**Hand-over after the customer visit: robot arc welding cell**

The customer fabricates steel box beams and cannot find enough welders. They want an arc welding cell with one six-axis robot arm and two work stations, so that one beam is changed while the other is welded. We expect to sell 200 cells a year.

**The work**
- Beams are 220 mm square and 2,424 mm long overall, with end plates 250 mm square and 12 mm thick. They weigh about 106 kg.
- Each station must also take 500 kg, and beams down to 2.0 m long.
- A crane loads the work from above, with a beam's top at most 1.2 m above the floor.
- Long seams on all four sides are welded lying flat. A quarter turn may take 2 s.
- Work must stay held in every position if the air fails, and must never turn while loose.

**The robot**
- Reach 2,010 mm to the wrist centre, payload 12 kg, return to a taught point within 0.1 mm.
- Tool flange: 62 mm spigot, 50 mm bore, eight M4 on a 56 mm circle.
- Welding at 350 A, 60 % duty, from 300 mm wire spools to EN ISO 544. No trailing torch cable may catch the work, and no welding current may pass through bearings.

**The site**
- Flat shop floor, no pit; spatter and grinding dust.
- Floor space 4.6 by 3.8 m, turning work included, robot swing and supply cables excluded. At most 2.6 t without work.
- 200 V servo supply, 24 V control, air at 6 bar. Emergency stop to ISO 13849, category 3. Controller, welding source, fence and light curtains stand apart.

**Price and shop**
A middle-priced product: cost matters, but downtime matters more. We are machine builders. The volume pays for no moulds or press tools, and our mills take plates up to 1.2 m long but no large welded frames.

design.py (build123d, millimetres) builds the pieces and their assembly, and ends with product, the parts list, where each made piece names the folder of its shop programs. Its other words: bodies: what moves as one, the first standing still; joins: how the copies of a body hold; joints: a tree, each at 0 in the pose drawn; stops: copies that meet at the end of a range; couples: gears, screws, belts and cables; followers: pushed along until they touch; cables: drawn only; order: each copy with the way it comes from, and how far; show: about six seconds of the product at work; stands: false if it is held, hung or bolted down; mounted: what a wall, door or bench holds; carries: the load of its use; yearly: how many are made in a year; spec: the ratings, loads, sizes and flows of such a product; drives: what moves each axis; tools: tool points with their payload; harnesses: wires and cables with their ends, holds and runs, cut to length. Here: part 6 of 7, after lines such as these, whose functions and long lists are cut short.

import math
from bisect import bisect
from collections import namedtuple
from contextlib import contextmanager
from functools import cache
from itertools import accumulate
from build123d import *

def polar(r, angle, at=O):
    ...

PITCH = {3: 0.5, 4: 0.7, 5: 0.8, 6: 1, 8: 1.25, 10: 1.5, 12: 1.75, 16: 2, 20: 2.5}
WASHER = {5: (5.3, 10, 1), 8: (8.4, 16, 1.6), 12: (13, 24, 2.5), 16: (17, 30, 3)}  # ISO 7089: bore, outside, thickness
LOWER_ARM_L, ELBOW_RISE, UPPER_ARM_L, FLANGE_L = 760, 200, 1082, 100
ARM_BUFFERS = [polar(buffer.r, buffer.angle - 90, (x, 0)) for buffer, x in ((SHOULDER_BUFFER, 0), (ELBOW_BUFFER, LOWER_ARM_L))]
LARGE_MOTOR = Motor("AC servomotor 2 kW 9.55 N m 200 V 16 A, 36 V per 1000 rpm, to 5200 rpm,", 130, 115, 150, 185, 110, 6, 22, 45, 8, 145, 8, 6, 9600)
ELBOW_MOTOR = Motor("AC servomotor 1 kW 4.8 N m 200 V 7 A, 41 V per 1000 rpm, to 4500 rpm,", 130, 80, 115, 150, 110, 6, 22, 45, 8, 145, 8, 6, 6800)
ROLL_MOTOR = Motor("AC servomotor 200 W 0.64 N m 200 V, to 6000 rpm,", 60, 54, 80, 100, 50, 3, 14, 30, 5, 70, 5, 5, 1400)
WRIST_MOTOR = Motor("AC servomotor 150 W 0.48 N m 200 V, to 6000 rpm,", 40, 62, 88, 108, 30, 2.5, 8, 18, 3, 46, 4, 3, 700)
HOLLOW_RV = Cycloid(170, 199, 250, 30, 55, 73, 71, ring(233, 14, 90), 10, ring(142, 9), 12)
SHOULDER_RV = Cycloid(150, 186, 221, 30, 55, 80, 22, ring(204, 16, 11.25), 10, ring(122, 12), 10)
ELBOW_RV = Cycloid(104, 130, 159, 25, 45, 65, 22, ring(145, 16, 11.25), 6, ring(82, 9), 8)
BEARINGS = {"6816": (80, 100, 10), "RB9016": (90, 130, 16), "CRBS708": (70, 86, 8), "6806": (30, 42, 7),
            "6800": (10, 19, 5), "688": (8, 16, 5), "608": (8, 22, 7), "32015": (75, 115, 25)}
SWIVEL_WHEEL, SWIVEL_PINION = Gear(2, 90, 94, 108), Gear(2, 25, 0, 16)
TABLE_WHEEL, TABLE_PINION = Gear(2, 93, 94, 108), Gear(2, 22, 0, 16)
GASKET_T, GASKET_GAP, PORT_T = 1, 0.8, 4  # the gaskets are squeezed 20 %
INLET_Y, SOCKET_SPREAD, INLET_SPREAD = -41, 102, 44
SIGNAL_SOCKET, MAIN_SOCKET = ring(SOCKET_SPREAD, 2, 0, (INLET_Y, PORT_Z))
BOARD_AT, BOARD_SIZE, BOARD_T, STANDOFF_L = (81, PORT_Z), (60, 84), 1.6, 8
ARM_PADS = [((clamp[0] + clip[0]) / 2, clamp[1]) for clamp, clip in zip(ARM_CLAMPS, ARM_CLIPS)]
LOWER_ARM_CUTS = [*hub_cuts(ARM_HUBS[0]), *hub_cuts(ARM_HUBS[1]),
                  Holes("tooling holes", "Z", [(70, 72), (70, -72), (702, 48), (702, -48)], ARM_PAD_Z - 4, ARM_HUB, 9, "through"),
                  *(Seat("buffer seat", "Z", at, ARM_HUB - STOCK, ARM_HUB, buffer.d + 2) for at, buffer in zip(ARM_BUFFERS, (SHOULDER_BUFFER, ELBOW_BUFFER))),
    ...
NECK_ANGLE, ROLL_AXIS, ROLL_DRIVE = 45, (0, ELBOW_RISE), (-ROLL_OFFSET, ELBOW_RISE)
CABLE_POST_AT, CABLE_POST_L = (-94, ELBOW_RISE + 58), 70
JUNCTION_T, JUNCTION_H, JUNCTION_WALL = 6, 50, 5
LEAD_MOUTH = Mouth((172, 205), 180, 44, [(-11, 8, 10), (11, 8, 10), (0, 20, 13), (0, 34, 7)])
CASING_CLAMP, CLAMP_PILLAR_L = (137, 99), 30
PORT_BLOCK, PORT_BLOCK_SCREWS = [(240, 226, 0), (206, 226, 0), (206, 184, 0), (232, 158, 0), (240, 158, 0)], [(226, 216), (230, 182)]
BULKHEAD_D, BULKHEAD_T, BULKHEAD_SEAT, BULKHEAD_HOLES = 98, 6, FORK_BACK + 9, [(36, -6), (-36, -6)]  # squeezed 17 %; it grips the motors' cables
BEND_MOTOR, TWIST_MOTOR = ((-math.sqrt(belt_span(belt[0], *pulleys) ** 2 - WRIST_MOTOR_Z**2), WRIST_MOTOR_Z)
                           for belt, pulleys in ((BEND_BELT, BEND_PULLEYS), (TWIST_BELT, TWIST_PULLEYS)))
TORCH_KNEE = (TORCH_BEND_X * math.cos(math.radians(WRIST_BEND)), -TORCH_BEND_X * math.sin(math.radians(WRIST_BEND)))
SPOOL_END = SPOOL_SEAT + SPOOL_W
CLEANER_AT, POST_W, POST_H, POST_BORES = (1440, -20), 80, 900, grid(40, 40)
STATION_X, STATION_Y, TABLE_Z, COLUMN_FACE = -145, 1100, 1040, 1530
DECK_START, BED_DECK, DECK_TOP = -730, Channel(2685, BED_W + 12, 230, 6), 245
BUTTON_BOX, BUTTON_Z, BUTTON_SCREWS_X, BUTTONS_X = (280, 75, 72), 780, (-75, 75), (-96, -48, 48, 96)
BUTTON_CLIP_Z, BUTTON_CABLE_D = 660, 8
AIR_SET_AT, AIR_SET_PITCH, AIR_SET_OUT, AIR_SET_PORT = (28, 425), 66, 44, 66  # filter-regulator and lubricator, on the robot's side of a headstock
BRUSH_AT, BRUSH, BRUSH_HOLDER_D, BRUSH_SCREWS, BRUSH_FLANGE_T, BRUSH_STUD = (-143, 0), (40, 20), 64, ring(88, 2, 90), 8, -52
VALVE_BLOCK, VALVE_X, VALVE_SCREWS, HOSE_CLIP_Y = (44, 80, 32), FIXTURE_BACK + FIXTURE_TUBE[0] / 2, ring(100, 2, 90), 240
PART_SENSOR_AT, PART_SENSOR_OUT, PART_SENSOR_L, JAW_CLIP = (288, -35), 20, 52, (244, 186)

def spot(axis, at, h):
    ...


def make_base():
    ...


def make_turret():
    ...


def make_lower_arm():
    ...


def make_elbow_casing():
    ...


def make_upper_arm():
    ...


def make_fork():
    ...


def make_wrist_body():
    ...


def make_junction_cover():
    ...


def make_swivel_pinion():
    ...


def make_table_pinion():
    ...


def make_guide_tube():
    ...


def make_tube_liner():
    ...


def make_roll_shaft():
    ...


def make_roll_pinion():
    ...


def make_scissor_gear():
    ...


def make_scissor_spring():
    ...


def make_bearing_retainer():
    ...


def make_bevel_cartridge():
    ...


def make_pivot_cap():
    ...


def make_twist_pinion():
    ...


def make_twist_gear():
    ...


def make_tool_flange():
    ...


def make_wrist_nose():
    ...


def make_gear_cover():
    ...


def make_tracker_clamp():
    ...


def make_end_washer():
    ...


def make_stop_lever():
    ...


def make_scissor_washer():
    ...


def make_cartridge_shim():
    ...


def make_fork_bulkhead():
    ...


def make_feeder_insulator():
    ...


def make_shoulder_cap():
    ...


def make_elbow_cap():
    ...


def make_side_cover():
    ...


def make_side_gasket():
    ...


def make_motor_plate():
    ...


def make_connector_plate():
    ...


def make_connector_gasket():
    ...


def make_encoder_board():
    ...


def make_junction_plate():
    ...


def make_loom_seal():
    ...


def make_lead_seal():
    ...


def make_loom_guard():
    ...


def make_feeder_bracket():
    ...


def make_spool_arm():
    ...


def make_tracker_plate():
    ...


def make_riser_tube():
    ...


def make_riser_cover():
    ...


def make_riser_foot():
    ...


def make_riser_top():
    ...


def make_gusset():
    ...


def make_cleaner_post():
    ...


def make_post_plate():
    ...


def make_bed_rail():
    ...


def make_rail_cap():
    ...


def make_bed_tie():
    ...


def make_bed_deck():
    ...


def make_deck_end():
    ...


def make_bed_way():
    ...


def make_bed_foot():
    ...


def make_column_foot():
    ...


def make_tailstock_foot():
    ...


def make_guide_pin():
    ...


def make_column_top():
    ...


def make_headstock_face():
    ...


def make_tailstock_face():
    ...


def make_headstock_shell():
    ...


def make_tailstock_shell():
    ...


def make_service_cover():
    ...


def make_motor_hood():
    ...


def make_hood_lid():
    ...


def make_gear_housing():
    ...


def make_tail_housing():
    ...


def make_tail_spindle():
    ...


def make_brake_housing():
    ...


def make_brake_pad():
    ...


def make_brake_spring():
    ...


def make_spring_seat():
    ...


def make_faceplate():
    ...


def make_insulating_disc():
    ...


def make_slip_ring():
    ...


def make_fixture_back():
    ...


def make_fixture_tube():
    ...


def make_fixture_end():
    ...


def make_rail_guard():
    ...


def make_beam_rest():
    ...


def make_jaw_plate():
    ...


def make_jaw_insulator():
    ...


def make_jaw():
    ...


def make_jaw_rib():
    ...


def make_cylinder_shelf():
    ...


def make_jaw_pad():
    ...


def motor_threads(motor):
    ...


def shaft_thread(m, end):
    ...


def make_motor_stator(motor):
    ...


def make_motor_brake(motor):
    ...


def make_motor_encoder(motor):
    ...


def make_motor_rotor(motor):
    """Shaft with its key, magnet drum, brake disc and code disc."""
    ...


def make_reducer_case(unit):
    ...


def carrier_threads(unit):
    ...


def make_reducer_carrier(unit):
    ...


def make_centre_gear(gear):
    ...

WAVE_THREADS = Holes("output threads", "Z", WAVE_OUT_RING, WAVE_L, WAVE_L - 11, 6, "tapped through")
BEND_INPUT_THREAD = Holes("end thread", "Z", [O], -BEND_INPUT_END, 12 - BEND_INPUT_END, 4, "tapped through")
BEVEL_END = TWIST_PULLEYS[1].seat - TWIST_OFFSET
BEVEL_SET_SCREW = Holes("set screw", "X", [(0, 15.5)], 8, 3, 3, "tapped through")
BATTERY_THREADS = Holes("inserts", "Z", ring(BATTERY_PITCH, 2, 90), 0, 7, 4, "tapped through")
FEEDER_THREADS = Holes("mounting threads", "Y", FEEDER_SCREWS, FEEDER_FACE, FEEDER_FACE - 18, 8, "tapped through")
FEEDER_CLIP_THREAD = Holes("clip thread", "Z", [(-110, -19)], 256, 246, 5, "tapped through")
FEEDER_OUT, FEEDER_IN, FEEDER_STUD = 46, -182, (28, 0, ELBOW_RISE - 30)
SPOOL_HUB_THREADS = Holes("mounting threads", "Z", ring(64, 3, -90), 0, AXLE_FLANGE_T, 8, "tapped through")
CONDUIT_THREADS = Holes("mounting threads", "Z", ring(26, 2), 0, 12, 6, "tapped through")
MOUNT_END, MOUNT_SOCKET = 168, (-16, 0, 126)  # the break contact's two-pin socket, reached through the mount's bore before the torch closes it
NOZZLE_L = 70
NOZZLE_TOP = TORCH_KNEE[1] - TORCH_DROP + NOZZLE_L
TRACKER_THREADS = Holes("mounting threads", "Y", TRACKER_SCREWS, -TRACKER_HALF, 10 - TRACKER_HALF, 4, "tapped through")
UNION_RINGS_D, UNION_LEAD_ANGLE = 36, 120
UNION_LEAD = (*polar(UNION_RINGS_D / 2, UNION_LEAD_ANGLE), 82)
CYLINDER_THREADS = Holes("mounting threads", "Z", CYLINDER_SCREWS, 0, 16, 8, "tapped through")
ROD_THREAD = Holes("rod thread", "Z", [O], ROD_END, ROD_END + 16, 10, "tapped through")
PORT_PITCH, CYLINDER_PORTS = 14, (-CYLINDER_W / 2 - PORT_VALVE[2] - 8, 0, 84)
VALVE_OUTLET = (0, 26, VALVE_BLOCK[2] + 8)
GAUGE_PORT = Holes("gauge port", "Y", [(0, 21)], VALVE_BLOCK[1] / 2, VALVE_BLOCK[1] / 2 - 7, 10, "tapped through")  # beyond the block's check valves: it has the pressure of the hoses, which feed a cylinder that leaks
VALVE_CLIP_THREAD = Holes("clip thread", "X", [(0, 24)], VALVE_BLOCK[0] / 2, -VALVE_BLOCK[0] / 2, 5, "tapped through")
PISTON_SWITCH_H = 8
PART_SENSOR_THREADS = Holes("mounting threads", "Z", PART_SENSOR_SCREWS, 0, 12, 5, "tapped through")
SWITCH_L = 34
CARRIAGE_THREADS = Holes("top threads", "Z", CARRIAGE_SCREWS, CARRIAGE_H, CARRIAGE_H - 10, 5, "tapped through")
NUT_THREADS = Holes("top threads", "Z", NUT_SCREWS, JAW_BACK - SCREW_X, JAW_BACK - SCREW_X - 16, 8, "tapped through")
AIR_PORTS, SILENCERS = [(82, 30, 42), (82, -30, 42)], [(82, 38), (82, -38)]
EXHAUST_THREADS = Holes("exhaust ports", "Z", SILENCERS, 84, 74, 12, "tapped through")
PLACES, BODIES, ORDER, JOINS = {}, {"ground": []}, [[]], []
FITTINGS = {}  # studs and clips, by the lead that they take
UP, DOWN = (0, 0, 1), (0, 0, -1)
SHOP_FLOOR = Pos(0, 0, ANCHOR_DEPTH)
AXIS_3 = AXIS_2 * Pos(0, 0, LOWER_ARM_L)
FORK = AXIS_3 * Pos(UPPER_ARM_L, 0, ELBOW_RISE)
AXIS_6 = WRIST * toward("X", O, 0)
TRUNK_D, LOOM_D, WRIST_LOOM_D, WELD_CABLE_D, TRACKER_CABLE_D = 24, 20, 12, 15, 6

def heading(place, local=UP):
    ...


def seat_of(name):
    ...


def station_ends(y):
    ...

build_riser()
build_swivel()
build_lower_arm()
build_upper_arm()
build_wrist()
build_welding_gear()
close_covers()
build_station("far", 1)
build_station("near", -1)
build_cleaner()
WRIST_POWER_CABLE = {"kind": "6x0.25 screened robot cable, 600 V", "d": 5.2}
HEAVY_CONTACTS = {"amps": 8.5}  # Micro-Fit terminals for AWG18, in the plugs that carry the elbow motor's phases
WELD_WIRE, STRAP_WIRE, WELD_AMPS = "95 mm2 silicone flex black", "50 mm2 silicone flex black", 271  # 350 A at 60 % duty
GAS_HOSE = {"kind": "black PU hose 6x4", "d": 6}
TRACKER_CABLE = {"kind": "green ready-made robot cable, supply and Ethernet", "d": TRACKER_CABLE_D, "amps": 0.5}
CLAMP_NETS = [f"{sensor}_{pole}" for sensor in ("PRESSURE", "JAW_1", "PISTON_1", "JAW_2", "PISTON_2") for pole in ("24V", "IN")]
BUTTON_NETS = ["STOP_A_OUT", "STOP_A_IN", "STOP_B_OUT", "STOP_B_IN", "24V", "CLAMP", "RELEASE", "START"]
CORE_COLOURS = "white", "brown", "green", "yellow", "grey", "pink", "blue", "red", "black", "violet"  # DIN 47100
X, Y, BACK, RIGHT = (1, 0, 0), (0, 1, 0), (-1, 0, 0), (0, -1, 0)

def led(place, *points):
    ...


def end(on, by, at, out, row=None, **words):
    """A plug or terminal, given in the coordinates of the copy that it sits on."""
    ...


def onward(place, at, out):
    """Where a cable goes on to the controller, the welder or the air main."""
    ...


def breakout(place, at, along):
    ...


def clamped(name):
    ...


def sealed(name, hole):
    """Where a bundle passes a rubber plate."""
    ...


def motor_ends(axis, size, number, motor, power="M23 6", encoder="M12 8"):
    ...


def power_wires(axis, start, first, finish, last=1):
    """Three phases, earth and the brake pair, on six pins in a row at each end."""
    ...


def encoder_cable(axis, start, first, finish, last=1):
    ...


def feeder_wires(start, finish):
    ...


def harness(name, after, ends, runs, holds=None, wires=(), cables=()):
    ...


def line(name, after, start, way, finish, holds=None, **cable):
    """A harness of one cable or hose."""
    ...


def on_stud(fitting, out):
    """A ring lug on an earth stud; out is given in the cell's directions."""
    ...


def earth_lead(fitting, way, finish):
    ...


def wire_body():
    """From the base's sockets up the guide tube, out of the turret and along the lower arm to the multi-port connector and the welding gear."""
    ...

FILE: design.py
def wire_upper_arm():
    """From the multi-port connector to the four motors beyond the elbow and to the wire feeder."""
    def port(by, z, h, **words):
        return {"port": end("Multi-port connector-1", by, (PORT_BLOCK[1][0], z, h), BACK, Y, keyed="polarising ribs", fitted_in_place=True, **words)}

    roll, elbow, wrist, feeder = (sealed("Lead seal-1", hole) for hole in LEAD_MOUTH.holes)
    harness("Roll motor", "Wire feeder-1", port("Micro-Fit 2x6", 215, 7) | motor_ends("R", "Roll", 1, ROLL_MOTOR, "lead", "mould"),
            [{"via": ["port", 130, roll, *led(AXIS_3, (120, -156, 204)), "R power"], "cover": "braid"}, ["port", 160, roll, *led(AXIS_3, (105, -162, 214)), "R encoder"]],
            wires=power_wires("R", "port", 1, "R power"), cables=[encoder_cable("R", "port", 7, "R encoder")])
    harness("Elbow motor", "Wire feeder-1", port("Micro-Fit 2x6", 194, 7, **HEAVY_CONTACTS) | motor_ends("U", "Elbow", 1, ELBOW_MOTOR),
            [{"via": ["port", 285, elbow, *led(AXIS_3, (145, -155, 185), (125, -110, 145), (130, -20, 128)), "fork"], "cover": "braid"},
             {"via": ["fork", 105, *led(AXIS_3, (132, 88, 132)), "U power"], "cover": "braid"}, ["fork", 175, *led(AXIS_3, (140, 100, 120), (115, 140, 108)), "U encoder"]],
            {"fork": breakout(AXIS_3, (136, 40, 128), Y)}, power_wires("U", "port", 1, "U power"), [encoder_cable("U", "port", 7, "U encoder")])
    harness("Feeder", "Wire feeder-1", port("Micro-Fit 2x4", 205, 33) | {"feeder": end("Wire feeder-1", "M17 8", (-48, -38, 228), X)},
            [{"via": ["port", 285, feeder, *led(AXIS_3, (90, -182, 218), (42, -110, 228)), "feeder"], "cover": "braid"}], wires=feeder_wires("port", "feeder"))
    # The wrist motors come with sealed, screened cables, which get their plug after threading
    ends, cables = port("Micro-Fit 2x12", 205, 20), []
    holds = {"post": clamped(FITTINGS["wrist post"])}
    runs = [{"via": ["port", 185, wrist, *led(AXIS_3, (150, -172, 222), (95, -140, 262)), "post"], "cover": "braid"}]
    tails = {"B power": 180, "B encoder": 165, "T power": 140, "T encoder": 135}
    for number, (axis, motor, (y, z)) in enumerate(zip("BT", (BEND_MOTOR, TWIST_MOTOR), BULKHEAD_HOLES), 1):
        side, wall = math.copysign(1, y), f"{axis} bulkhead"
        ends |= motor_ends(axis, "Wrist", number, WRIST_MOTOR, "mould", "mould")
        holds[wall] = {"by": "Fork bulkhead-1", **breakout(seat_of("Fork bulkhead-1"), (y, z, BULKHEAD_T / 2), UP), "after": "Fork bulkhead-1"}
        cores = [[net, start.split(".")[1], finish.split(".")[1], wire.split()[-1], amps] for net, start, finish, wire, amps in power_wires(axis, "port", 6 * number - 5, "motor")]
        cables += [{**WRIST_POWER_CABLE, "from": "port", "to": f"{axis} power", "cores": cores}, encoder_cable(axis, "port", 6 * number + 7, f"{axis} encoder")]
        runs.append({"via": ["post", 705, *led(AXIS_3, (95, -45, 255), (150, 6 * side - 8, 216), (320, 16 * side, 208), (470, 32 * side, 182), (620, 36 * side, 188)), wall], "cover": "braid"})
        for use, x in (("power", motor[0] - 27 * side), ("encoder", motor[0] - 20 * side)):
            runs.append([wall, tails[f"{axis} {use}"], *led(FORK, (-335, 40 * side, -12), (x - 14, 54 * side, -8), (x, 56 * side, 20)), f"{axis} {use}"])
    harness("Wrist", "Wire feeder-1", ends, runs, holds, cables=cables)


def wire_supplies():
    for name, start, y, d, cable in (("Controller cable", end("Main socket-1", "heavy-duty", (0, 0, 28), UP, Y, keyed="coding pins"), MAIN_SOCKET[0], 25, {"kind": "ready-made robot supply cable", "d": 25}),
                                     ("Signal cable", end("Signal socket-1", "heavy-duty", (0, 0, 28), UP, Y, keyed="coding pins"), SIGNAL_SOCKET[0], 16, {"kind": "ready-made screened signal cable", "d": 16}),
                                     ("Gas supply", end("Gas inlet-1", "fitting", (0, 0, 18), UP), INLET_Y - 6, 6, GAS_HOSE),
                                     ("Tracker lead", end("Tracker inlet-1", "M12 8", (0, 0, 16), UP), INLET_Y + 6, 6, TRACKER_CABLE)):
        line(name, None, start, [1020 if d > 6 else 1055, *led(SHOP_FLOOR, (-462, y, 720), (-460, y, 575), (-385, y, 395), (-345, y, 206), (-420, y, 60))], onward(SHOP_FLOOR, (-560, y, d / 2 + 4), (1, 0, 0.15)), **cable)
    harness("Welding lead", None, {"a": end("Welding inlet-1", "mould", (0, 0, 74), UP), "b": onward(SHOP_FLOOR, (-560, -18, 10), X)}, [["a", 420, "b"]],
            wires=[["WELD_P", "a.1", "b.1", WELD_WIRE, WELD_AMPS]])
    earth_lead("robot earth", [1380, *led(SHOP_FLOOR, (-150, 245, 760), (-400, 150, 715), (-460, 120, 575), (-385, 120, 395), (-345, 120, 206), (-420, 120, 60))], onward(SHOP_FLOOR, (-560, 120, 4), X))
    for name, by, y, length, cable in (("Cleaner air", "fitting", 20, 1395, {"kind": "black PU hose 8x5.5", "d": 8}), ("Cleaner lead", "M12 5", 42, 1345, {"kind": "ready-made control cable", "d": 5, "amps": 0.3})):
        stand = SHOP_FLOOR * Pos(*CLEANER_AT)
        line(name, None, end("Torch cleaner-1", by, (y - 20, 55, 40), Y), [length, *led(stand, (y - 20, 150, 880), (y - 20, 110, 500), (y - 20, 90 + y, 120))], onward(stand, (400, 150 + y, 5), BACK), **cable)
    # The torch cable is a loose package of wire liner, gas hose, two current strands and the collision contact's pair, which branches off to a plug on the mount;
    # its rear end turns in the feeder's rotary coupling
    ends = {"feeder": end("Wire feeder-1", "mould", (FEEDER_OUT, *ROLL_AXIS), X), "mount": end("Collision mount-1", "JST PH 2", MOUNT_SOCKET, UP, Y),
            "torch": end("Torch body-1", "screw", (-2, 0, MOUNT_END - 14), DOWN, Y, amps=200, mm2=35, pitch=11),
            "hoses": end("Torch body-1", "fitting", (8, 0, MOUNT_END - 14), DOWN, Y, pitch=8)}
    cores = [("SHOCK_1", "mount.1", "AWG24 flex yellow", 0.1), *(("WELD_P", f"torch.{k}", "35 mm2 silicone flex black", WELD_AMPS / 2) for k in (1, 2)), ("SHOCK_2", "mount.2", "AWG24 flex blue", 0.1)]
    runs = [{"via": ["feeder", 1176, *led(FORK, (-800, 2, 0), (-370, 0, -8), (-220, 0, -8), (-120, 0, 0), (-15, 0, -10)), "front"], "cover": "braid"},
            ["front", 64, "torch"], ["front", 67, "hoses"], ["front", 85, *led(AXIS_6, (-10, 12, 120), (-12, 9, 140)), "mount"]]
    harness("Torch cable", "Collision mount-1", ends, runs, {"front": breakout(AXIS_6, (0, 0, FLANGE_L - 10), UP)},
            wires=[[net, f"feeder.{k}", pin, wire, amps] for k, (net, pin, wire, amps) in enumerate(cores, 1)],
            cables=[{**tube, "from": "feeder", "to": "hoses"} for tube in (GAS_HOSE, {"kind": "black liner hose for 1.2 mm welding wire", "d": 4.5})])


def one_clip(fitting):
    return {"clip": clamped(FITTINGS[fitting])}


def hose(name, after, colour, start, way, finish, holds=None):
    line(name, after, start, way, finish, holds, kind=f"{colour} PU hose 10x7", d=10)


def twin_hose(name, after, start, way, finish, holds=None):
    harness(name, after, {"a": start | {"pitch": PORT_PITCH}, "b": finish | {"pitch": PORT_PITCH}}, [{"via": ["a", *way, "b"], "cover": "ties"}], holds,
            cables=[{"kind": f"{colour} PU hose 8x5.5", "d": 8, "from": "a", "to": "b"} for colour in ("red", "blue")])


def control_cores(unit_name, nets):
    return [[f"{unit_name}_{net}", str(k), str(k), colour, 0.05] for k, (net, colour) in enumerate(zip(nets, CORE_COLOURS), 1)]


def wire_sensors(label, place, near, number):
    """From a union's slip rings to the five two-wire sensors of its fixture; a loop from the valve block follows each jaw."""
    switch = f"Pressure switch-{number}"
    ends = {"rings": end(f"Union rotor-{number}", "M12 12", (0, 17 * rotor_side(number, place, near), -16), DOWN), "pressure": end(switch, "M8 3", (0, 0, SWITCH_L), UP, after=switch)}
    holds = {"back": clamped(FITTINGS[f"{label} sensors"]), "top": breakout(place, (100, near * 160, 172), Y), "valve": clamped(FITTINGS[f"{label} valve clip"])}
    runs = [["rings", 385 if label.endswith("head") else 418, *led(place, (30, near * 16, 0), (82, near * 50, 8), (92, near * 140, 30), (74, near * 215, 62)), "back"],
            ["back", 120, *led(place, (72, near * 218, 165)), "top"], ["top", 60, "pressure"], ["top", 185, *led(place, (135, near * 105, 162), (142, near * 35, 150)), "valve"]]
    for side, jaw in ((near, "jaw"), (-near, "back jaw")):
        fitted = f"@{label} {jaw}"
        ends |= {f"{jaw} part": end(FITTINGS[f"{label} {jaw} part"], "M8 3", (-PART_SENSOR_L / 2, 0, PART_SENSOR_OUT), BACK, after=fitted),
                 f"{jaw} piston": end(FITTINGS[f"{label} {jaw} piston"], "M8 3", (0, 0, PISTON_SWITCH_H), UP, after=fitted)}
        holds[jaw] = clamped(FITTINGS[f"{label} {jaw} clip"])
        runs += [["valve", 460, *led(place, (142, side * 12, 290), (185, side * 65, 365), (232, side * 122, 295)), jaw],
                 [jaw, 235, *led(place, (218, side * 124, 60), (208, side * 117, -18)), f"{jaw} part"], [jaw, 135, *led(place, (222, side * 120, 164), (212, side * 92, 188)), f"{jaw} piston"]]
    pins = [f"{sensor}.{pin}" for sensor in list(ends)[1:] for pin in (1, 3)]
    harness(f"{label} sensors", f"Union rotor-{number}", ends, [{"via": run, "cover": "braid"} for run in runs], holds,
            [[net, f"rings.{k}", pin, f"AWG22 PTFE flex {colour}", amps] for (net, k, _, colour, amps), pin in zip(control_cores(f"F{number}", CLAMP_NETS), pins)])


def rotor_side(number, place, side):
    """A side of a fixture, as the sign of y on its union's rotor."""
    return side * round(Vector(heading(seat_of(f"Union rotor-{number}"), Y)).dot(Vector(heading(place, Y))))


def wire_station(name, outward):
    station = 1 if outward > 0 else 2
    head, tail = station_ends(outward * STATION_Y)
    ends, motor = motor_ends("P", "Large", 2 + station, LARGE_MOTOR), f"@{name} table motor"
    line(f"{name} table power", motor, ends["P power"], [205, "clip", 770, *led(head, (-285, -22, -600), (-315, -10, -900))], onward(head, (-520, 0, 6 - TABLE_Z), X),
         one_clip(f"{name} head power"), kind="ready-made screened servo cable with brake pair", d=14, amps=16)
    line(f"{name} table encoder", motor, ends["P encoder"], [240, "clip", 805, *led(head, (-280, 40, -600), (-290, 35, -940))], onward(head, (-520, 30, 4 - TABLE_Z), X),
         one_clip(f"{name} head encoder"), kind="ready-made screened encoder cable", d=7, amps=0.1)
    earth_lead(f"{name} head earth", [500, *led(head, (-200, 325, -885), (-285, 340, -935), (-350, 335, -1015))], onward(head, (-520, 300, 4 - TABLE_Z), X))
    for use, side, length, way in (("main", -1, 700, [(-270, 275, -650), (-300, 300, -900)]), ("feed", 1, 1250, [(10, 262, -520), (-110, 262, -455), (-290, 290, -540), (-325, 315, -900)])):
        hose(f"{name} air {use}", None, "blue", end(f"Air set-{station}", "fitting", (outward * side * AIR_SET_PORT, 0, AIR_SET_OUT), (outward * side, 0, 0)),
             [length, *led(head, *((x, -outward * y, z) for x, y, z in way))], onward(head, (-520, -outward * (345 + 10 * side), 6 - TABLE_Z), X))
    harness(f"{name} welding return", f"Earth brush-{station}", {"a": end(f"Earth brush-{station}", "ring M10", (0, 0, BRUSH_STUD), BACK, DOWN), "b": onward(tail, (-410, 0, DECK_TOP + 9 - TABLE_Z), X)},
            [["a", 430, *led(tail, (-80, 0, -240), (-190, 0, -295), (-262, 0, -335)), "clip", 420, "b"]], one_clip(f"{name} tail return"), [["WELD_N", "a.1", "b.1", WELD_WIRE, WELD_AMPS]])
    for side, jaw in ((1, "jaw"), (-1, "back jaw")):
        harness(f"{name} {jaw} strap", None, {"a": on_stud(f"{name} tail jaw strap {side}", DOWN), "b": on_stud(f"{name} tail frame strap {side}", DOWN)},
                [["a", 460, *led(tail, (170, 350 * side, -290)), "b"]], wires=[["WELD_N", "a.1", "b.1", STRAP_WIRE, WELD_AMPS / 2]])
    for label, place, near, number in (("head", head, -1, 2 * station - 1), ("tail", tail, 1, 2 * station)):
        side = -near * outward
        line(f"{name} {label} buttons", None, end(f"Button box-{number}", "mould", (0, -BUTTON_BOX[2] / 2, 40), RIGHT), [96, "clip", 800, *led(place, (-115, side * 250, -600), (-40, side * 320, -900))],
             onward(place, (-30, side * 500, 5 - TABLE_Z), (0, -side, 0)), one_clip(f"{name} {label} buttons"), kind="8x0.5 control cable", d=BUTTON_CABLE_D, cores=control_cores(f"B{number}", BUTTON_NETS))
        way, main = (([520, *led(place, (-190, 70, -45), (-262, 125, -300)), "clip", 825, *led(place, (-280, 122, -600), (-290, 120, -920))], (-520, 110, 4 - TABLE_Z)) if label == "head" else
                     ([500, *led(place, (-215, 30, -250), (-262, 42, -335)), "clip", 425], (-410, 70, DECK_TOP + 4 - TABLE_Z)))
        line(f"{name} {label} clamp signals", f"Air motor-{number}" if label == "head" else f"Earth brush-{station}", end(f"Union body-{number}", "mould", UNION_LEAD, (*polar(1, UNION_LEAD_ANGLE), 0)), way,
             onward(place, main, X), one_clip(f"{name} {label} signal"), kind="10x0.14 control cable", d=5, cores=control_cores(f"F{number}", CLAMP_NETS))
        wire_sensors(f"{name} {label}", place, near, number)
        rotor, valve = f"Union rotor-{number}", f"Valve block-{number}"
        twin_hose(f"{name} {label} valve hoses", rotor, end(rotor, "fitting", (0, 16 * rotor_side(number, place, -near), -16), DOWN, X),
                  [420 if label == "head" else 453, *led(place, (30, -near * 4, 0), (80, -near * 45, 0), (84, -near * 140, 12), (72, -near * 205, 45)), "clip",
                   245, *led(place, (75, -near * 200, 188), (VALVE_X, -near * 110, 176))],
                  end(valve, "fitting", (0, -VALVE_BLOCK[1] / 2, 20), RIGHT, (near, 0, 0), after=valve), one_clip(f"{name} {label} valve hoses"))
        for side, jaw in ((near, "jaw"), (-near, "back jaw")):
            twin_hose(f"{name} {label} {jaw} hoses", None, end(valve, "fitting", (0, near * side * VALVE_OUTLET[1], VALVE_OUTLET[2]), UP, (near, 0, 0)),
                      [410, *led(place, (90, side * 45, 300), (134, side * 85, 335), (199, side * 96, 262))], end(FITTINGS[f"{name} {label} cylinder {side}"], "fitting", CYLINDER_PORTS, BACK, UP))
        for colour, up in (("red", 1), ("blue", -1)):
            if label == "head":
                way, main = [550, *led(place, (-160, up * 100, -30), (-262, up * 100, -300)), "clip", 825, *led(place, (-290, up * 80, -920))], onward(place, (-520, up * 70, 6 - TABLE_Z), X)
            else:
                way, main = [550, *led(place, (-175, up * 95, -50), (-210, up * 50, -280), (-262, up * 30, -335)), "clip", 425], onward(place, (-410, up * 30, DECK_TOP + 6 - TABLE_Z), X)
            body_side, rotor_up, port_up = (round(Vector(heading(seat_of(f"{piece}-{number}"), own)).dot(Vector(heading(place, way_up)))) * up
                                            for piece, own, way_up in (("Union body", Y, Y), ("Union rotor", X, UP), ("Air motor", Y, UP)))
            hose(f"{name} {label} {colour} supply", f"Air motor-{number}" if label == "head" else f"Earth brush-{station}", colour, end(f"Union body-{number}", "fitting", (0, 30 * body_side, 36), (0, body_side, 0)),
                 way, main, one_clip(f"{name} {label} {colour}"))
            way = led(place, (30, 0, up * 10), (86, near * 60, up * 22), (80, near * 160, up * 45), (38, near * 230, up * 130), (90, near * 330, up * 240), (195, near * 490, up * 170))
            hose(f"{name} {label} {colour} hose", f"Union rotor-{number}", colour, end(f"Union rotor-{number}", "fitting", (12 * rotor_up, 0, -16), DOWN), [975 if label == "head" else 1010, *way],
                 end(f"Air motor-{number}", "fitting", AIR_PORTS[port_up < 0], (0, port_up, 0), after=f"Air motor-{number}"))


wire_body()
wire_upper_arm()
wire_supplies()
wire_station("far", 1)
wire_station("near", -1)

# ======== Bill of pieces

IRON, DUCTILE, STEEL, GEAR_STEEL = "cast iron", "ductile iron", "mild steel S235", "alloy steel 42CrMo4"
CAST_ALLOY, ALLOY, SHEET_ALLOY = "aluminium A356", "aluminium 6061-T6", "aluminium 5052-H32"
ROBOT_BLUE, CELL_BLUE, YELLOW, BLACK, DARK_STEEL = "#1d5fc2 paint", "#123f9c paint", "#e6b60c paint", "#15171b paint", "blackened steel"
SWIVEL_REDUCER = "hollow two-stage cycloidal reducer, class 100C, 36.75:1, 980 N m, with main bearings and a 90-tooth centre gear"
TABLE_REDUCER = "hollow two-stage cycloidal reducer, class 120C, 36.75:1, 1176 N m, with main bearings and a 93-tooth centre gear"
SHOULDER_REDUCER = "two-stage cycloidal reducer, class 125N, 145:1, 1225 N m, with main bearings and input gear"
ELBOW_REDUCER = "two-stage cycloidal reducer, class 42N, 121:1, 412 N m, with main bearings and input gear"
ROLL_REDUCER = "strain wave reducer, size 20, 50:1, with crossed roller output bearing"
BEND_REDUCER = ROLL_REDUCER + " and input shaft"
WIRE_SPOOL, TORCH = "spool S300 of 1.2 mm welding wire, 15 kg", "robot welding torch, 350 A, 30 degree neck"
SEAM_TRACKER, BUTTON_STATION = "laser seam tracker, 24 V 10 W", "control station, 24 V, with three 22 mm push buttons and a latching emergency stop with two positive-break contacts"
UNION, GUIDE = "two-way rotary air union, 10 bar, with twin outlets, drive lugs and a 12-way signal slip ring", "linear guide, size 20, with four carriages"
SPOOL_BRAKE = "spool hub, 50 mm, with driving pin and adjustable friction brake"
ANCHOR = "floor anchor M16 with washer and nut"
LEAD_SCREW = "lead screw Tr20x4, left and right hand, with two block nuts"
AIR_MOTOR = "reversible geared vane air motor with quick-exhaust block, 6 bar, 12 N m at 300 rpm, 18 N m at stall"
CYLINDER = "compact air cylinder ISO 21287, bore 63, stroke 80, double acting, with pilot-operated check valve and hand vent on its ports and weld-field-immune piston switch, 24 V"
EARTH_BRUSH = "twin sprung metal-graphite welding current brushes 40x20, 400 A, in an insulating holder"
FEEDER = "four-roll robot wire feeder, 24 V 80 W, with gas valve, covered current stud and rotary torch coupling"
BUFFER = "stop buffer 32x16, polyurethane bonded on a steel bush"
LAMINATE = "phenolic laminate"


def made(name, material, finish):
    return {name: {"folder": name.lower().replace(" ", "_"), "material": material, "finish": finish}}


def bought(name, sold_as, finish, grams, material="steel", **words):
    return {name: {"bought": sold_as, "finish": finish, "material": material, "grams": round(grams, 1), **words}}


def thread(male, d, pitch, start, end):
    return {"male": male, "d": d, "pitch": pitch, "from": list(start), "to": list(end)}


def tapped(holes):
    return [thread(False, holes.d, PITCH[holes.d], spot(holes.axis, p, holes.mouth), spot(holes.axis, p, holes.end)) for p in holes.points]


def washer_screw_piece(m, length, grams):
    return bought(f"Washer screw M{m}x{length}", f"hexagon socket cap screw M{m}x{length} with captive plain washer", "blackened steel", grams,
                  threads=[thread(True, m, PITCH[m], (0, 0, -WASHER[m][2]), (0, 0, -length))])


def spacer_threads(m, length, stud, bore):
    return [thread(True, m, PITCH[m], (0, 0, 0), (0, 0, -stud)), thread(False, bore, PITCH[bore], (0, 0, length), (0, 0, length - 2.4 * bore))]


def motor_pieces(size, motor):
    label = motor.label + " with shaft seal, 24 V brake and safety-rated absolute encoder"
    flange = dict(threads=tapped(motor_threads(motor))) if motor == WRIST_MOTOR else {}
    return {**bought(f"{size} motor stator", label, BLACK, 0.58 * motor.grams, **flange), **bought(f"{size} motor brake", label, BLACK, 0.16 * motor.grams),
            **bought(f"{size} motor encoder", label, "black plastic", 0.04 * motor.grams),
            **bought(f"{size} motor rotor", label, "steel", 0.22 * motor.grams, threads=tapped(shaft_thread(motor.end_screw, motor.reach)))}


def bearing_pieces(name):
    bore, outside, width = BEARINGS[name]
    if bore <= 10:
        return {f"Bearing {name} {race}": {"bought": f"BEARING {name}"} for race in ("inner", "outer")}
    kind = "crossed roller" if "RB" in name else "tapered roller" if name.startswith("3") else "sealed C3 clearance ball"
    label, grams = f"{kind} bearing {name}, {bore}x{outside}x{width}", 0.005 * (outside**2 - bore**2) * width
    return {**bought(f"Bearing {name} inner", label, "steel", grams / 3), **bought(f"Bearing {name} outer", label, "steel", 2 * grams / 3)}


PIECES = {
    **made("Base", IRON, ROBOT_BLUE),
    **made("Turret", DUCTILE, ROBOT_BLUE),
    **made("Lower arm", DUCTILE, ROBOT_BLUE),
    **made("Elbow casing", CAST_ALLOY, ROBOT_BLUE),
    **made("Upper arm", CAST_ALLOY, ROBOT_BLUE),
    **made("Fork", CAST_ALLOY, ROBOT_BLUE),
    **made("Wrist body", CAST_ALLOY, ROBOT_BLUE),
    **made("Junction cover", CAST_ALLOY, ROBOT_BLUE),
    **made("Gear cover", ALLOY, ROBOT_BLUE),
    **made("Bearing retainer", ALLOY, ROBOT_BLUE),
    **made("Wrist nose", ALLOY, ROBOT_BLUE),
    **made("Shoulder cap", STEEL, ROBOT_BLUE),
    **made("Elbow cap", STEEL, ROBOT_BLUE),
    **made("Side cover", SHEET_ALLOY, ROBOT_BLUE),
    **made("Connector plate", STEEL, ROBOT_BLUE),
    **made("Junction plate", STEEL, ROBOT_BLUE),
    **made("Swivel pinion", GEAR_STEEL, "steel"),
    **made("Table pinion", GEAR_STEEL, "steel"),
    **made("Roll shaft", GEAR_STEEL, "steel"),
    **made("Roll pinion", GEAR_STEEL, "steel"),
    **made("Twist pinion", GEAR_STEEL, "steel"),
    **made("Twist gear", GEAR_STEEL, "steel"),
    **made("Tool flange", GEAR_STEEL, "steel"),
    **made("Bevel cartridge", GEAR_STEEL, "steel"),
    **made("Pivot cap", GEAR_STEEL, "steel"),
    **made("Tail spindle", GEAR_STEEL, "steel"),
    **made("Guide tube", GEAR_STEEL, "steel"),
    **made("Tracker clamp", ALLOY, "aluminium"),
    **made("Tracker plate", SHEET_ALLOY, "aluminium"),
    **made("Cleaner post", "aluminium 6063-T6", "aluminium"),
    **made("End washer", STEEL, "zinc steel"),
    **made("Motor plate", STEEL, "zinc steel"),
    **made("Side gasket", "rubber NBR", "black rubber"),
    **made("Connector gasket", "rubber NBR", "black rubber"),
    **made("Encoder board", "FR4", "green plastic"),
    **made("Loom guard", STEEL, "#1c2f52 paint"),
    **made("Feeder bracket", STEEL, BLACK),
    **made("Spool arm", STEEL, BLACK),
    **made("Riser tube", STEEL, BLACK),
    **made("Riser foot", STEEL, BLACK),
    **made("Riser top", STEEL, BLACK),
    **made("Gusset", STEEL, BLACK),
    **made("Post plate", STEEL, BLACK),
    **made("Jaw plate", STEEL, BLACK),
    **made("Jaw", STEEL, BLACK),
    **made("Jaw rib", STEEL, BLACK),
    **made("Cylinder shelf", STEEL, BLACK),
    **made("Jaw pad", "copper", "copper"),
    **made("Beam rest", STEEL, BLACK),
    **made("Bed rail", STEEL, CELL_BLUE),
    **made("Bed tie", STEEL, CELL_BLUE),
    **made("Bed deck", STEEL, CELL_BLUE),
    **made("Deck end", STEEL, CELL_BLUE),
    **made("Bed way", STEEL, CELL_BLUE),
    **made("Bed foot", STEEL, CELL_BLUE),
    **made("Column foot", STEEL, CELL_BLUE),
    **made("Column top", STEEL, CELL_BLUE),
    **made("Headstock face", STEEL, CELL_BLUE),
    **made("Tailstock face", STEEL, CELL_BLUE),
    **made("Headstock shell", STEEL, CELL_BLUE),
    **made("Tailstock shell", STEEL, CELL_BLUE),
    **made("Motor hood", STEEL, CELL_BLUE),
    **made("Hood lid", STEEL, CELL_BLUE),
    **made("Rail cap", STEEL, CELL_BLUE),
    **made("Service cover", STEEL, CELL_BLUE),
    **made("Gear housing", IRON, CELL_BLUE),
    **made("Tail housing", "steel C45", CELL_BLUE),
    **made("Faceplate", STEEL, YELLOW),
    **made("Fixture back", STEEL, YELLOW),
    **made("Fixture tube", STEEL, YELLOW),
    **made("Fixture end", STEEL, YELLOW),
    **made("Insulating disc", LAMINATE, "#6b4226 plastic"),
    **made("Jaw insulator", LAMINATE, "#6b4226 plastic"),
    **made("Slip ring", "copper", "copper"),
    **made("Brake housing", "steel C45", DARK_STEEL),
    **made("Brake pad", LAMINATE, "#6b4226 plastic"),
    **made("Brake spring", "spring steel", "steel"),
    **made("Spring seat", STEEL, "zinc steel"),
    **made("Stop lever", GEAR_STEEL, DARK_STEEL),
    **made("Tube liner", "acetal (POM)", "white plastic"),
    **made("Scissor gear", GEAR_STEEL, "steel"),
    **made("Scissor spring", "spring steel", "steel"),
    **made("Scissor washer", STEEL, "zinc steel"),
    **made("Cartridge shim", "stainless steel 304", "stainless steel"),
    **made("Fork bulkhead", "rubber NBR", "black rubber"),
    **made("Loom seal", "rubber NBR", "black rubber"),
    **made("Lead seal", "rubber NBR", "black rubber"),
    **made("Feeder insulator", LAMINATE, "#6b4226 plastic"),
    **made("Riser cover", STEEL, BLACK),
    **made("Tailstock foot", STEEL, CELL_BLUE),
    **made("Guide pin", GEAR_STEEL, DARK_STEEL),
    **made("Rail guard", STEEL, YELLOW),
    **motor_pieces("Large", LARGE_MOTOR),
    **motor_pieces("Elbow", ELBOW_MOTOR),
    **motor_pieces("Roll", ROLL_MOTOR),
    **motor_pieces("Wrist", WRIST_MOTOR),
    **bought("Swivel reducer case", SWIVEL_REDUCER, DARK_STEEL, 8500),
    **bought("Swivel reducer carrier", SWIVEL_REDUCER, "steel", 10000, threads=tapped(carrier_threads(HOLLOW_RV))),
    **bought("Swivel centre gear", SWIVEL_REDUCER, "steel", 3000),
    **bought("Table reducer case", TABLE_REDUCER, DARK_STEEL, 8500),
    **bought("Table reducer carrier", TABLE_REDUCER, "steel", 10000, threads=tapped(carrier_threads(HOLLOW_RV))),
    **bought("Table centre gear", TABLE_REDUCER, "steel", 3000),
    **bought("Shoulder reducer case", SHOULDER_REDUCER, ROBOT_BLUE, 6000),
    **bought("Shoulder reducer carrier", SHOULDER_REDUCER, "steel", 7900, threads=tapped(carrier_threads(SHOULDER_RV))),
    **bought("Shoulder input gear", SHOULDER_REDUCER, "steel", 320),
    **bought("Elbow reducer case", ELBOW_REDUCER, ROBOT_BLUE, 2800),
    **bought("Elbow reducer carrier", ELBOW_REDUCER, "steel", 3500, threads=tapped(carrier_threads(ELBOW_RV))),
    **bought("Elbow input gear", ELBOW_REDUCER, "steel", 320),
    **bought("Roll circular spline", ROLL_REDUCER, DARK_STEEL, 520),
    **bought("Roll flexspline", ROLL_REDUCER, "steel", 320, threads=tapped(WAVE_THREADS)),
    **bought("Roll wave generator", ROLL_REDUCER, "steel", 150),
    **bought("Bend circular spline", BEND_REDUCER, DARK_STEEL, 520),
    **bought("Bend flexspline", BEND_REDUCER, "steel", 320, threads=tapped(WAVE_THREADS)),
    **bought("Bend wave generator", BEND_REDUCER, "steel", 150, threads=tapped(BEND_INPUT_THREAD)),
    **bearing_pieces("6816"),
    **bearing_pieces("RB9016"),
    **bearing_pieces("CRBS708"),
    **bearing_pieces("6806"),
    **bearing_pieces("6800"),
    **bearing_pieces("688"),
    **bearing_pieces("608"),
    **bearing_pieces("32015"),

    **bought("Lip seal 35", "radial shaft seal 35x50x8", "black rubber", 13, material="rubber NBR"),
    **bought("Lip seal 60", "radial shaft seal 60x75x8", "black rubber", 22, material="rubber NBR"),
    **bought("Lip seal 65", "radial shaft seal 65x85x10", "black rubber", 30, material="rubber NBR"),
    **bought("Lip seal 70", "radial shaft seal 70x82x6", "black rubber", 19, material="rubber NBR"),
    **bought("Lip seal 100", "radial shaft seal 100x120x12", "black rubber", 55, material="rubber NBR"),
    **bought("Bend motor pulley", "timing pulley 3GT, 25 teeth, keyed", "aluminium", 12, material="aluminium"),
    **bought("Bend pulley", "timing pulley 3GT, 40 teeth, keyed", "aluminium", 30, material="aluminium"),
    **bought("Bend belt", "timing belt 603-3GT-6", "black rubber", 14, material="rubber CR"),
    **bought("Twist motor pulley", "timing pulley 3GT, 20 teeth, keyed", "aluminium", 8, material="aluminium"),
    **bought("Twist pulley", "timing pulley 3GT, 72 teeth, keyed", "aluminium", 100, material="aluminium"),
    **bought("Twist belt", "timing belt 789-3GT-8", "black rubber", 14, material="rubber CR"),
    **bought("Bevel pinion", "hardened and ground bevel pinion shaft, module 1, 15 teeth", "steel", 25, threads=tapped(shaft_thread(4, BEVEL_END))),
    **bought("Seal track", "hardened and ground ring IR 90x100x30", "steel", 350),
    **bought("Pinion key", "parallel key DIN 6885 B 3x3x6", "steel", 0.4),
    **bought("Tracker inlet", "bulkhead coupler M12, 8 pins", "nickel", 25, material="brass", threads=[thread(True, 12, PITCH[12], (0, 0, 0), (0, 0, -14))]),
    **bought("Welding inlet", "insulated welding current panel socket with plug, 400 A", "black rubber", 210, material="brass"),
    **bought("Gas inlet", "push-in bulkhead fitting M10 for 6 mm hose", "brass", 22, material="brass", threads=[thread(True, 10, PITCH[10], (0, 0, 0), (0, 0, -14))]),
    **bought("Clamp pillar", "hexagon spacer M5x30, male and female", "zinc steel", 11, threads=spacer_threads(5, CLAMP_PILLAR_L, JUNCTION_T, 5)),
    **bought("Cable post", "hexagon spacer 13x70, M8 male and M5 female", "zinc steel", 28, threads=spacer_threads(8, CABLE_POST_L, 12, 5)),
    **bought("Bevel wheel", "hardened and ground bevel gear, module 1, 36 teeth, 8 mm D-bore", "steel", 45, threads=tapped(BEVEL_SET_SCREW)),
    **bought("Trunk clamp", f"split cable clamp block with rubber liner, {TRUNK_D} mm", "aluminium", 80, material="aluminium"),
    **bought("Loom clamp", f"split cable clamp block with rubber liner, {LOOM_D} mm", "aluminium", 90, material="aluminium"),
    **bought("Lead clamp", f"split cable clamp block with rubber liner, {WELD_CABLE_D} mm", "aluminium", 100, material="aluminium"),
    **bought("Main socket", "heavy-duty modular panel socket 10B with locking lever, three modules: 8 contacts 400 V 16 A, 24 contacts 250 V 10 A", "grey paint", 260, material="aluminium"),
    **bought("Signal socket", "heavy-duty screened panel socket 10B with locking lever, 42 contacts 250 V 10 A", "grey paint", 240, material="aluminium"),
    **bought("Board pillar", "hexagon spacer M3x8, male and female", "brass", 2, material="brass", threads=spacer_threads(3, STANDOFF_L, PORT_T, 3)),
    **bought("Battery pack", "encoder backup battery pack, lithium thionyl chloride primary, 3.6 V, with fuse and two M4 inserts", "white plastic", 60, material="ABS", threads=tapped(BATTERY_THREADS)),
    **bought("Multi-port connector", "multi-port connector block, 56 contacts, 250 V 9 A", "black plastic", 90, material="PA6"),
    **bought("Wire feeder", FEEDER, "#1d2433 plastic", 5200, material="aluminium", threads=tapped(FEEDER_THREADS) + tapped(FEEDER_CLIP_THREAD)),
    **bought("Stud boot", FEEDER, "black rubber", 12, material="silicone"),
    **bought("Spool", WIRE_SPOOL, "black plastic", 700, material="PS"),
    **bought("Wire coil", WIRE_SPOOL, "copper", 15000),
    **bought("Spare spool", "spare " + WIRE_SPOOL, "black plastic", 700, material="PS", prop=True),
    **bought("Spare coil", "spare " + WIRE_SPOOL, "copper", 15000, prop=True),
    **bought("Spool axle", SPOOL_BRAKE, "aluminium", 380, material="aluminium", threads=tapped(SPOOL_HUB_THREADS)),
    **bought("Spool hub", SPOOL_BRAKE, "black plastic", 300, material="PA6-GF30", threads=[thread(True, 48, 3, (0, 0, SPOOL_END - 1), (0, 0, SPOOL_END + 18))]),
    **bought("Spool nut", "spool hub nut M48x3", "black plastic", 50, material="PA6-GF30", threads=[thread(False, 48, 3, (0, 0, 0), (0, 0, 16))]),
    **bought("Conduit holder", "insulating wire conduit coupling with ceramic inlet, kink guard and blind M6 inserts", "black plastic", 130, material="PA6-GF30", threads=tapped(CONDUIT_THREADS)),
    **bought("Collision mount", "hollow magnetic collision mount with bellows, 24 V break contact and its socket", "#232a38 plastic", 650, material="aluminium", threads=[thread(False, 40, 1.5, (0, 0, MOUNT_END), (0, 0, MOUNT_END - 18))]),
    **bought("Torch nut", TORCH, "aluminium", 220, material="aluminium", threads=[thread(True, 40, 1.5, (0, 0, MOUNT_END), (0, 0, MOUNT_END - 14))]),
    **bought("Torch body", TORCH, "#232a38 plastic", 520, material="brass"),
    **bought("Torch neck", TORCH, DARK_STEEL, 260, threads=[thread(True, 16, 1, (TORCH_KNEE[0], 0, NOZZLE_TOP), (TORCH_KNEE[0], 0, NOZZLE_TOP - 12))]),
    **bought("Torch nozzle", "gas nozzle with contact tip for 1.2 mm wire", "nickel", 90, material="copper", threads=[thread(False, 16, 1, (0, 0, NOZZLE_L), (0, 0, NOZZLE_L - 14))]),
    **bought("Seam tracker", SEAM_TRACKER, "#8e2140 paint", 520, material="aluminium", threads=tapped(TRACKER_THREADS)),
    **bought("Spatter shield", SEAM_TRACKER, "copper", 60, material="copper"),
    **bought("Torch cleaner", "air-driven torch reamer with wire cutter", "#1a2a5e paint", 6000),
    **bought("Riser anchor", ANCHOR, "zinc steel", 110),
    **bought("Bed anchor", ANCHOR, "zinc steel", 110),
    **bought("Post anchor", ANCHOR, "zinc steel", 110),
    **bought("Eyebolt", "eyebolt DIN 580 M12", "zinc steel", 180, threads=[thread(True, 12, PITCH[12], (0, 0, 0), (0, 0, -18))]),
    **bought("Terminal box", "steel terminal box 110x72x110", YELLOW, 600),
    **bought("Button box", BUTTON_STATION, "#b8ad9a plastic", 450, material="ABS"),
    **bought("Green button", BUTTON_STATION, "#12775a plastic", 40, material="PC"),
    **bought("Red button", BUTTON_STATION, "#d42a3c plastic", 40, material="PC"),
    **bought("Stop button", BUTTON_STATION, "#d42a3c plastic", 60, material="PC"),
    **bought("Air set", "air filter-regulator and lubricator, G3/8, with gauge and bracket", "aluminium", 750, material="aluminium"),
    **bought("Union body", UNION, "aluminium", 470, material="aluminium"),
    **bought("Pressure switch", "pressure switch M10, 24 V, closes at 5 bar", "black plastic", 70, material="brass", threads=[thread(True, 10, PITCH[10], (0, 0, 0), (0, 0, -6))]),
    **bought("Union rotor", UNION, "steel", 600),
    **bought("Lock nut", "bearing lock nut M75x2 with locking screw", "steel", 350, threads=[thread(False, 75, 2, (0, 0, 0), (0, 0, 16))]),
    **bought("Earth brush", EARTH_BRUSH, "copper", 560, material="copper"),
    **bought("Brush holder", EARTH_BRUSH, "black plastic", 220, material="bakelite"),
    **bought("Clamp cylinder", CYLINDER, BLACK, 1110, material="aluminium", threads=tapped(CYLINDER_THREADS)),
    **bought("Clamp rod", CYLINDER, "steel", 330, threads=tapped(ROD_THREAD)),
    **bought("Piston switch", CYLINDER, "black plastic", 5, material="PA6"),
    **bought("Part sensor", "weld-field-immune inductive sensor M18, flush, 12 mm, 24 V two-wire, in an insulating clamp block", "black plastic", 70, material="PA6", threads=tapped(PART_SENSOR_THREADS)),
    **bought("Thrust pad", "thrust pad, 40 mm, with M10 stud and insulating face", DARK_STEEL, 130, threads=[thread(True, 10, PITCH[10], (0, 0, 0), (0, 0, 12))]),
    **bought("Valve block", "air sequence valve with pilot-operated check valves, two pairs of outlets and their gauge port, 10 bar", "aluminium", 330, material="aluminium",
             threads=tapped(GAUGE_PORT) + tapped(VALVE_CLIP_THREAD)),
    **bought("Buffer core", BUFFER, "zinc steel", 31),
    **bought("Buffer sleeve", BUFFER, "black rubber", 8, material="TPU"),
    **bought("Buffer ring", "polyurethane spring ring 25x50x20, 95 Shore A", "black rubber", 36, material="TPU"),
    **bought("Pivot sleeve", "hardened spacer sleeve 13x22x32", "steel", 62),
    **bought("Large washer", "large washer ISO 7093 M12", "zinc steel", 22),
    **bought("Stop pin", "hardened dowel pin 25 x 80, ground 0.04 oversize", "steel", 308),
    **bought("Buffer pin", "hardened dowel pin 25 x 60, ground 0.04 oversize", "steel", 231),
    **bought("Long scissor pin", "hardened dowel pin ISO 8734 5x20", "steel", 3.1),
    **bought("Short scissor pin", "hardened dowel pin ISO 8734 5x12", "steel", 1.8),
    **bought("Insulating bush M5", "flanged insulating bush for M5, glass-epoxy", "#b9b06a plastic", 0.9, material="FR4"),
    **bought("Insulating bush M8", "flanged insulating bush for M8, glass-epoxy", "#b9b06a plastic", 1.4, material="FR4"),
    **bought("Insulating bush M12", "flanged insulating bush for M12, glass-epoxy", "#b9b06a plastic", 3.5, material="FR4"),
    **bought("Guide rail", GUIDE, "steel", 1900),
    **bought("Carriage", GUIDE, DARK_STEEL, 300, threads=tapped(CARRIAGE_THREADS)),
    **bought("Lead screw", LEAD_SCREW, DARK_STEEL, 2000),
    **bought("Lead nut", LEAD_SCREW, DARK_STEEL, 900, material="bronze", threads=tapped(NUT_THREADS)),
    **bought("Flange bearing insert", "flange bearing unit, 15 mm", "steel", 50),
    **bought("Flange bearing housing", "flange bearing unit, 15 mm", BLACK, 200),
    **bought("Air motor", AIR_MOTOR, "aluminium", 3200, material="aluminium", threads=tapped(EXHAUST_THREADS)),
    **bought("Air motor rotor", AIR_MOTOR, "steel", 1200),
    **bought("Silencer", "sintered bronze exhaust silencer M12", "brass", 60, material="brass", threads=[thread(True, 12, PITCH[12], (0, 0, 0), (0, 0, -8))]),
    **bought("Box beam", "workpiece: steel box beam 220x220x6 with end plates", "#55585b paint", 106000, prop=True),
    **{"Nut M10": {"bought": "ISO4035 M10"}},
    **{"Nut M12": {"bought": "ISO4035 M12"}},
    **{"Nut M16": {"bought": "ISO4035 M16"}},
    **bought("Lip seal 55", "radial shaft seal 55x63x5", "black rubber", 8, material="rubber NBR"),
    **bought("Sealing cap", "rubber-covered sealing end cap 47x7", "black rubber", 14, material="rubber NBR"),
    **bought("Short sleeve", "ground spacer sleeve 8x10x6", "steel", 1.3),
    **bought("Long sleeve", "ground spacer sleeve 8x10x15", "steel", 3.3),
    **bought("Circlip", "circlip DIN 472 22x1", DARK_STEEL, 1.1, flexible=True),
    **bought("Felt ring", "oiled felt dust ring 116x128x8", "grey felt", 6, material="felt"),
    **bought("Slot grommet", "rubber grommet for a 70x110 slot in 2 mm sheet", "black rubber", 12, material="rubber NBR"),
    **bought("Earth stud", "earth stud M8 with lock nut", "brass", 20, material="brass", threads=[thread(True, 8, PITCH[8], (0, 0, 0), (0, 0, -10))]),
    **{"Grease plug": {"bought": "ISO4026 M8x10"}},
    **{"Set screw M3x4": {"bought": "ISO4026 M3x4"}},
    **{name: {"bought": name.replace("Dowel", "ISO2338")} for name in PLACES if name.startswith("Dowel")},
    **washer_screw_piece(8, 30, 19), **washer_screw_piece(12, 40, 57), **washer_screw_piece(16, 40, 113), **washer_screw_piece(16, 55, 137),
    **{k: v for name in PLACES if name.startswith("Clip") for k, v in bought(name, f"rubber-lined P-clip DIN 3016, {name[5:]} mm", "zinc steel", 6).items()},
    **{name: {"bought": name.replace("Screw", "ISO4762")} for name in PLACES if name.startswith("Screw")},
}

if __name__ == "__main__":
    assembly = Compound(children=[
        PLACES["Base"][0] * make_base(),  # Base-1
        PLACES["Turret"][0] * make_turret(),  # Turret-1
        PLACES["Lower arm"][0] * make_lower_arm(),  # Lower arm-1
        PLACES["Elbow casing"][0] * make_elbow_casing(),  # Elbow casing-1
        PLACES["Upper arm"][0] * make_upper_arm(),  # Upper arm-1
        PLACES["Fork"][0] * make_fork(),  # Fork-1
        PLACES["Wrist body"][0] * make_wrist_body(),  # Wrist body-1
        PLACES["Junction cover"][0] * make_junction_cover(),  # Junction cover-1
        PLACES["Gear cover"][0] * make_gear_cover(),  # Gear cover-1
        PLACES["Bearing retainer"][0] * make_bearing_retainer(),  # Bearing retainer-1
        PLACES["Wrist nose"][0] * make_wrist_nose(),  # Wrist nose-1
        PLACES["Shoulder cap"][0] * make_shoulder_cap(),  # Shoulder cap-1
        PLACES["Elbow cap"][0] * make_elbow_cap(),  # Elbow cap-1
        *[place * make_side_cover() for place in PLACES["Side cover"]],  # Side cover
        PLACES["Connector plate"][0] * make_connector_plate(),  # Connector plate-1
        PLACES["Junction plate"][0] * make_junction_plate(),  # Junction plate-1
        PLACES["Swivel pinion"][0] * make_swivel_pinion(),  # Swivel pinion-1
        *[place * make_table_pinion() for place in PLACES["Table pinion"]],  # Table pinion
        PLACES["Roll shaft"][0] * make_roll_shaft(),  # Roll shaft-1
        PLACES["Roll pinion"][0] * make_roll_pinion(),  # Roll pinion-1
        PLACES["Twist pinion"][0] * make_twist_pinion(),  # Twist pinion-1
        PLACES["Twist gear"][0] * make_twist_gear(),  # Twist gear-1
        PLACES["Tool flange"][0] * make_tool_flange(),  # Tool flange-1
        PLACES["Bevel cartridge"][0] * make_bevel_cartridge(),  # Bevel cartridge-1
        PLACES["Pivot cap"][0] * make_pivot_cap(),  # Pivot cap-1
        *[place * make_tail_spindle() for place in PLACES["Tail spindle"]],  # Tail spindle
        *[place * make_guide_tube() for place in PLACES["Guide tube"]],  # Guide tube
        PLACES["Tracker clamp"][0] * make_tracker_clamp(),  # Tracker clamp-1
        PLACES["Tracker plate"][0] * make_tracker_plate(),  # Tracker plate-1
        PLACES["Cleaner post"][0] * make_cleaner_post(),  # Cleaner post-1
        *[place * make_end_washer() for place in PLACES["End washer"]],  # End washer
        *[place * make_motor_plate() for place in PLACES["Motor plate"]],  # Motor plate
        *[place * make_side_gasket() for place in PLACES["Side gasket"]],  # Side gasket
        PLACES["Connector gasket"][0] * make_connector_gasket(),  # Connector gasket-1
        PLACES["Encoder board"][0] * make_encoder_board(),  # Encoder board-1
        PLACES["Loom guard"][0] * make_loom_guard(),  # Loom guard-1
        PLACES["Feeder bracket"][0] * make_feeder_bracket(),  # Feeder bracket-1
        PLACES["Spool arm"][0] * make_spool_arm(),  # Spool arm-1
        PLACES["Riser tube"][0] * make_riser_tube(),  # Riser tube-1
        PLACES["Riser foot"][0] * make_riser_foot(),  # Riser foot-1
        PLACES["Riser top"][0] * make_riser_top(),  # Riser top-1
        *[place * make_gusset() for place in PLACES["Gusset"]],  # Gusset
        *[place * make_post_plate() for place in PLACES["Post plate"]],  # Post plate
        *[place * make_jaw_plate() for place in PLACES["Jaw plate"]],  # Jaw plate
        *[place * make_jaw() for place in PLACES["Jaw"]],  # Jaw
        *[place * make_jaw_rib() for place in PLACES["Jaw rib"]],  # Jaw rib
        *[place * make_cylinder_shelf() for place in PLACES["Cylinder shelf"]],  # Cylinder shelf
        *[place * make_jaw_pad() for place in PLACES["Jaw pad"]],  # Jaw pad
        *[place * make_beam_rest() for place in PLACES["Beam rest"]],  # Beam rest
        *[place * make_bed_rail() for place in PLACES["Bed rail"]],  # Bed rail
        *[place * make_bed_tie() for place in PLACES["Bed tie"]],  # Bed tie
        *[place * make_bed_deck() for place in PLACES["Bed deck"]],  # Bed deck
        *[place * make_deck_end() for place in PLACES["Deck end"]],  # Deck end
        *[place * make_bed_way() for place in PLACES["Bed way"]],  # Bed way
        *[place * make_bed_foot() for place in PLACES["Bed foot"]],  # Bed foot
        *[place * make_column_foot() for place in PLACES["Column foot"]],  # Column foot
        *[place * make_column_top() for place in PLACES["Column top"]],  # Column top
        *[place * make_headstock_face() for place in PLACES["Headstock face"]],  # Headstock face
        *[place * make_tailstock_face() for place in PLACES["Tailstock face"]],  # Tailstock face
        *[place * make_headstock_shell() for place in PLACES["Headstock shell"]],  # Headstock shell
        *[place * make_tailstock_shell() for place in PLACES["Tailstock shell"]],  # Tailstock shell
        *[place * make_motor_hood() for place in PLACES["Motor hood"]],  # Motor hood
        *[place * make_hood_lid() for place in PLACES["Hood lid"]],  # Hood lid
        *[place * make_rail_cap() for place in PLACES["Rail cap"]],  # Rail cap
        *[place * make_service_cover() for place in PLACES["Service cover"]],  # Service cover
        *[place * make_gear_housing() for place in PLACES["Gear housing"]],  # Gear housing
        *[place * make_tail_housing() for place in PLACES["Tail housing"]],  # Tail housing
        *[place * make_faceplate() for place in PLACES["Faceplate"]],  # Faceplate
        *[place * make_fixture_back() for place in PLACES["Fixture back"]],  # Fixture back
        *[place * make_fixture_tube() for place in PLACES["Fixture tube"]],  # Fixture tube
        *[place * make_fixture_end() for place in PLACES["Fixture end"]],  # Fixture end
        *[place * make_insulating_disc() for place in PLACES["Insulating disc"]],  # Insulating disc
        *[place * make_jaw_insulator() for place in PLACES["Jaw insulator"]],  # Jaw insulator
        *[place * make_slip_ring() for place in PLACES["Slip ring"]],  # Slip ring
        *[place * make_brake_housing() for place in PLACES["Brake housing"]],  # Brake housing
        *[place * make_brake_pad() for place in PLACES["Brake pad"]],  # Brake pad
        *[place * make_brake_spring() for place in PLACES["Brake spring"]],  # Brake spring
        *[place * make_spring_seat() for place in PLACES["Spring seat"]],  # Spring seat
        PLACES["Stop lever"][0] * make_stop_lever(),  # Stop lever-1
        PLACES["Tube liner"][0] * make_tube_liner(),  # Tube liner-1
        PLACES["Scissor gear"][0] * make_scissor_gear(),  # Scissor gear-1
        PLACES["Scissor spring"][0] * make_scissor_spring(),  # Scissor spring-1
        PLACES["Scissor washer"][0] * make_scissor_washer(),  # Scissor washer-1
        PLACES["Cartridge shim"][0] * make_cartridge_shim(),  # Cartridge shim-1
        PLACES["Fork bulkhead"][0] * make_fork_bulkhead(),  # Fork bulkhead-1
        PLACES["Loom seal"][0] * make_loom_seal(),  # Loom seal-1
        PLACES["Lead seal"][0] * make_lead_seal(),  # Lead seal-1
        PLACES["Feeder insulator"][0] * make_feeder_insulator(),  # Feeder insulator-1
        PLACES["Riser cover"][0] * make_riser_cover(),  # Riser cover-1
        *[place * make_tailstock_foot() for place in PLACES["Tailstock foot"]],  # Tailstock foot
        *[place * make_guide_pin() for place in PLACES["Guide pin"]],  # Guide pin
        *[place * make_rail_guard() for place in PLACES["Rail guard"]],  # Rail guard
        *[place * make_motor_stator(LARGE_MOTOR) for place in PLACES["Large motor stator"]],  # Large motor stator
        *[place * make_motor_brake(LARGE_MOTOR) for place in PLACES["Large motor brake"]],  # Large motor brake
        *[place * make_motor_encoder(LARGE_MOTOR) for place in PLACES["Large motor encoder"]],  # Large motor encoder
        *[place * make_motor_rotor(LARGE_MOTOR) for place in PLACES["Large motor rotor"]],  # Large motor rotor
        PLACES["Elbow motor stator"][0] * make_motor_stator(ELBOW_MOTOR),  # Elbow motor stator-1
        PLACES["Elbow motor brake"][0] * make_motor_brake(ELBOW_MOTOR),  # Elbow motor brake-1
        PLACES["Elbow motor encoder"][0] * make_motor_encoder(ELBOW_MOTOR),  # Elbow motor encoder-1
        PLACES["Elbow motor rotor"][0] * make_motor_rotor(ELBOW_MOTOR),  # Elbow motor rotor-1
        PLACES["Roll motor stator"][0] * make_motor_stator(ROLL_MOTOR),  # Roll motor stator-1
        PLACES["Roll motor brake"][0] * make_motor_brake(ROLL_MOTOR),  # Roll motor brake-1
        PLACES["Roll motor encoder"][0] * make_motor_encoder(ROLL_MOTOR),  # Roll motor encoder-1
        PLACES["Roll motor rotor"][0] * make_motor_rotor(ROLL_MOTOR),  # Roll motor rotor-1
        *[place * make_motor_stator(WRIST_MOTOR) for place in PLACES["Wrist motor stator"]],  # Wrist motor stator
        *[place * make_motor_brake(WRIST_MOTOR) for place in PLACES["Wrist motor brake"]],  # Wrist motor brake
        *[place * make_motor_encoder(WRIST_MOTOR) for place in PLACES["Wrist motor encoder"]],  # Wrist motor encoder
        *[place * make_motor_rotor(WRIST_MOTOR) for place in PLACES["Wrist motor rotor"]],  # Wrist motor rotor
        PLACES["Swivel reducer case"][0] * make_reducer_case(HOLLOW_RV),  # Swivel reducer case-1
        PLACES["Swivel reducer carrier"][0] * make_reducer_carrier(HOLLOW_RV),  # Swivel reducer carrier-1
        PLACES["Swivel centre gear"][0] * make_centre_gear(SWIVEL_WHEEL),  # Swivel centre gear-1
        *[place * make_reducer_case(HOLLOW_RV) for place in PLACES["Table reducer case"]],  # Table reducer case
        *[place * make_reducer_carrier(HOLLOW_RV) for place in PLACES["Table reducer carrier"]],  # Table reducer carrier
        *[place * make_centre_gear(TABLE_WHEEL) for place in PLACES["Table centre gear"]],  # Table centre gear
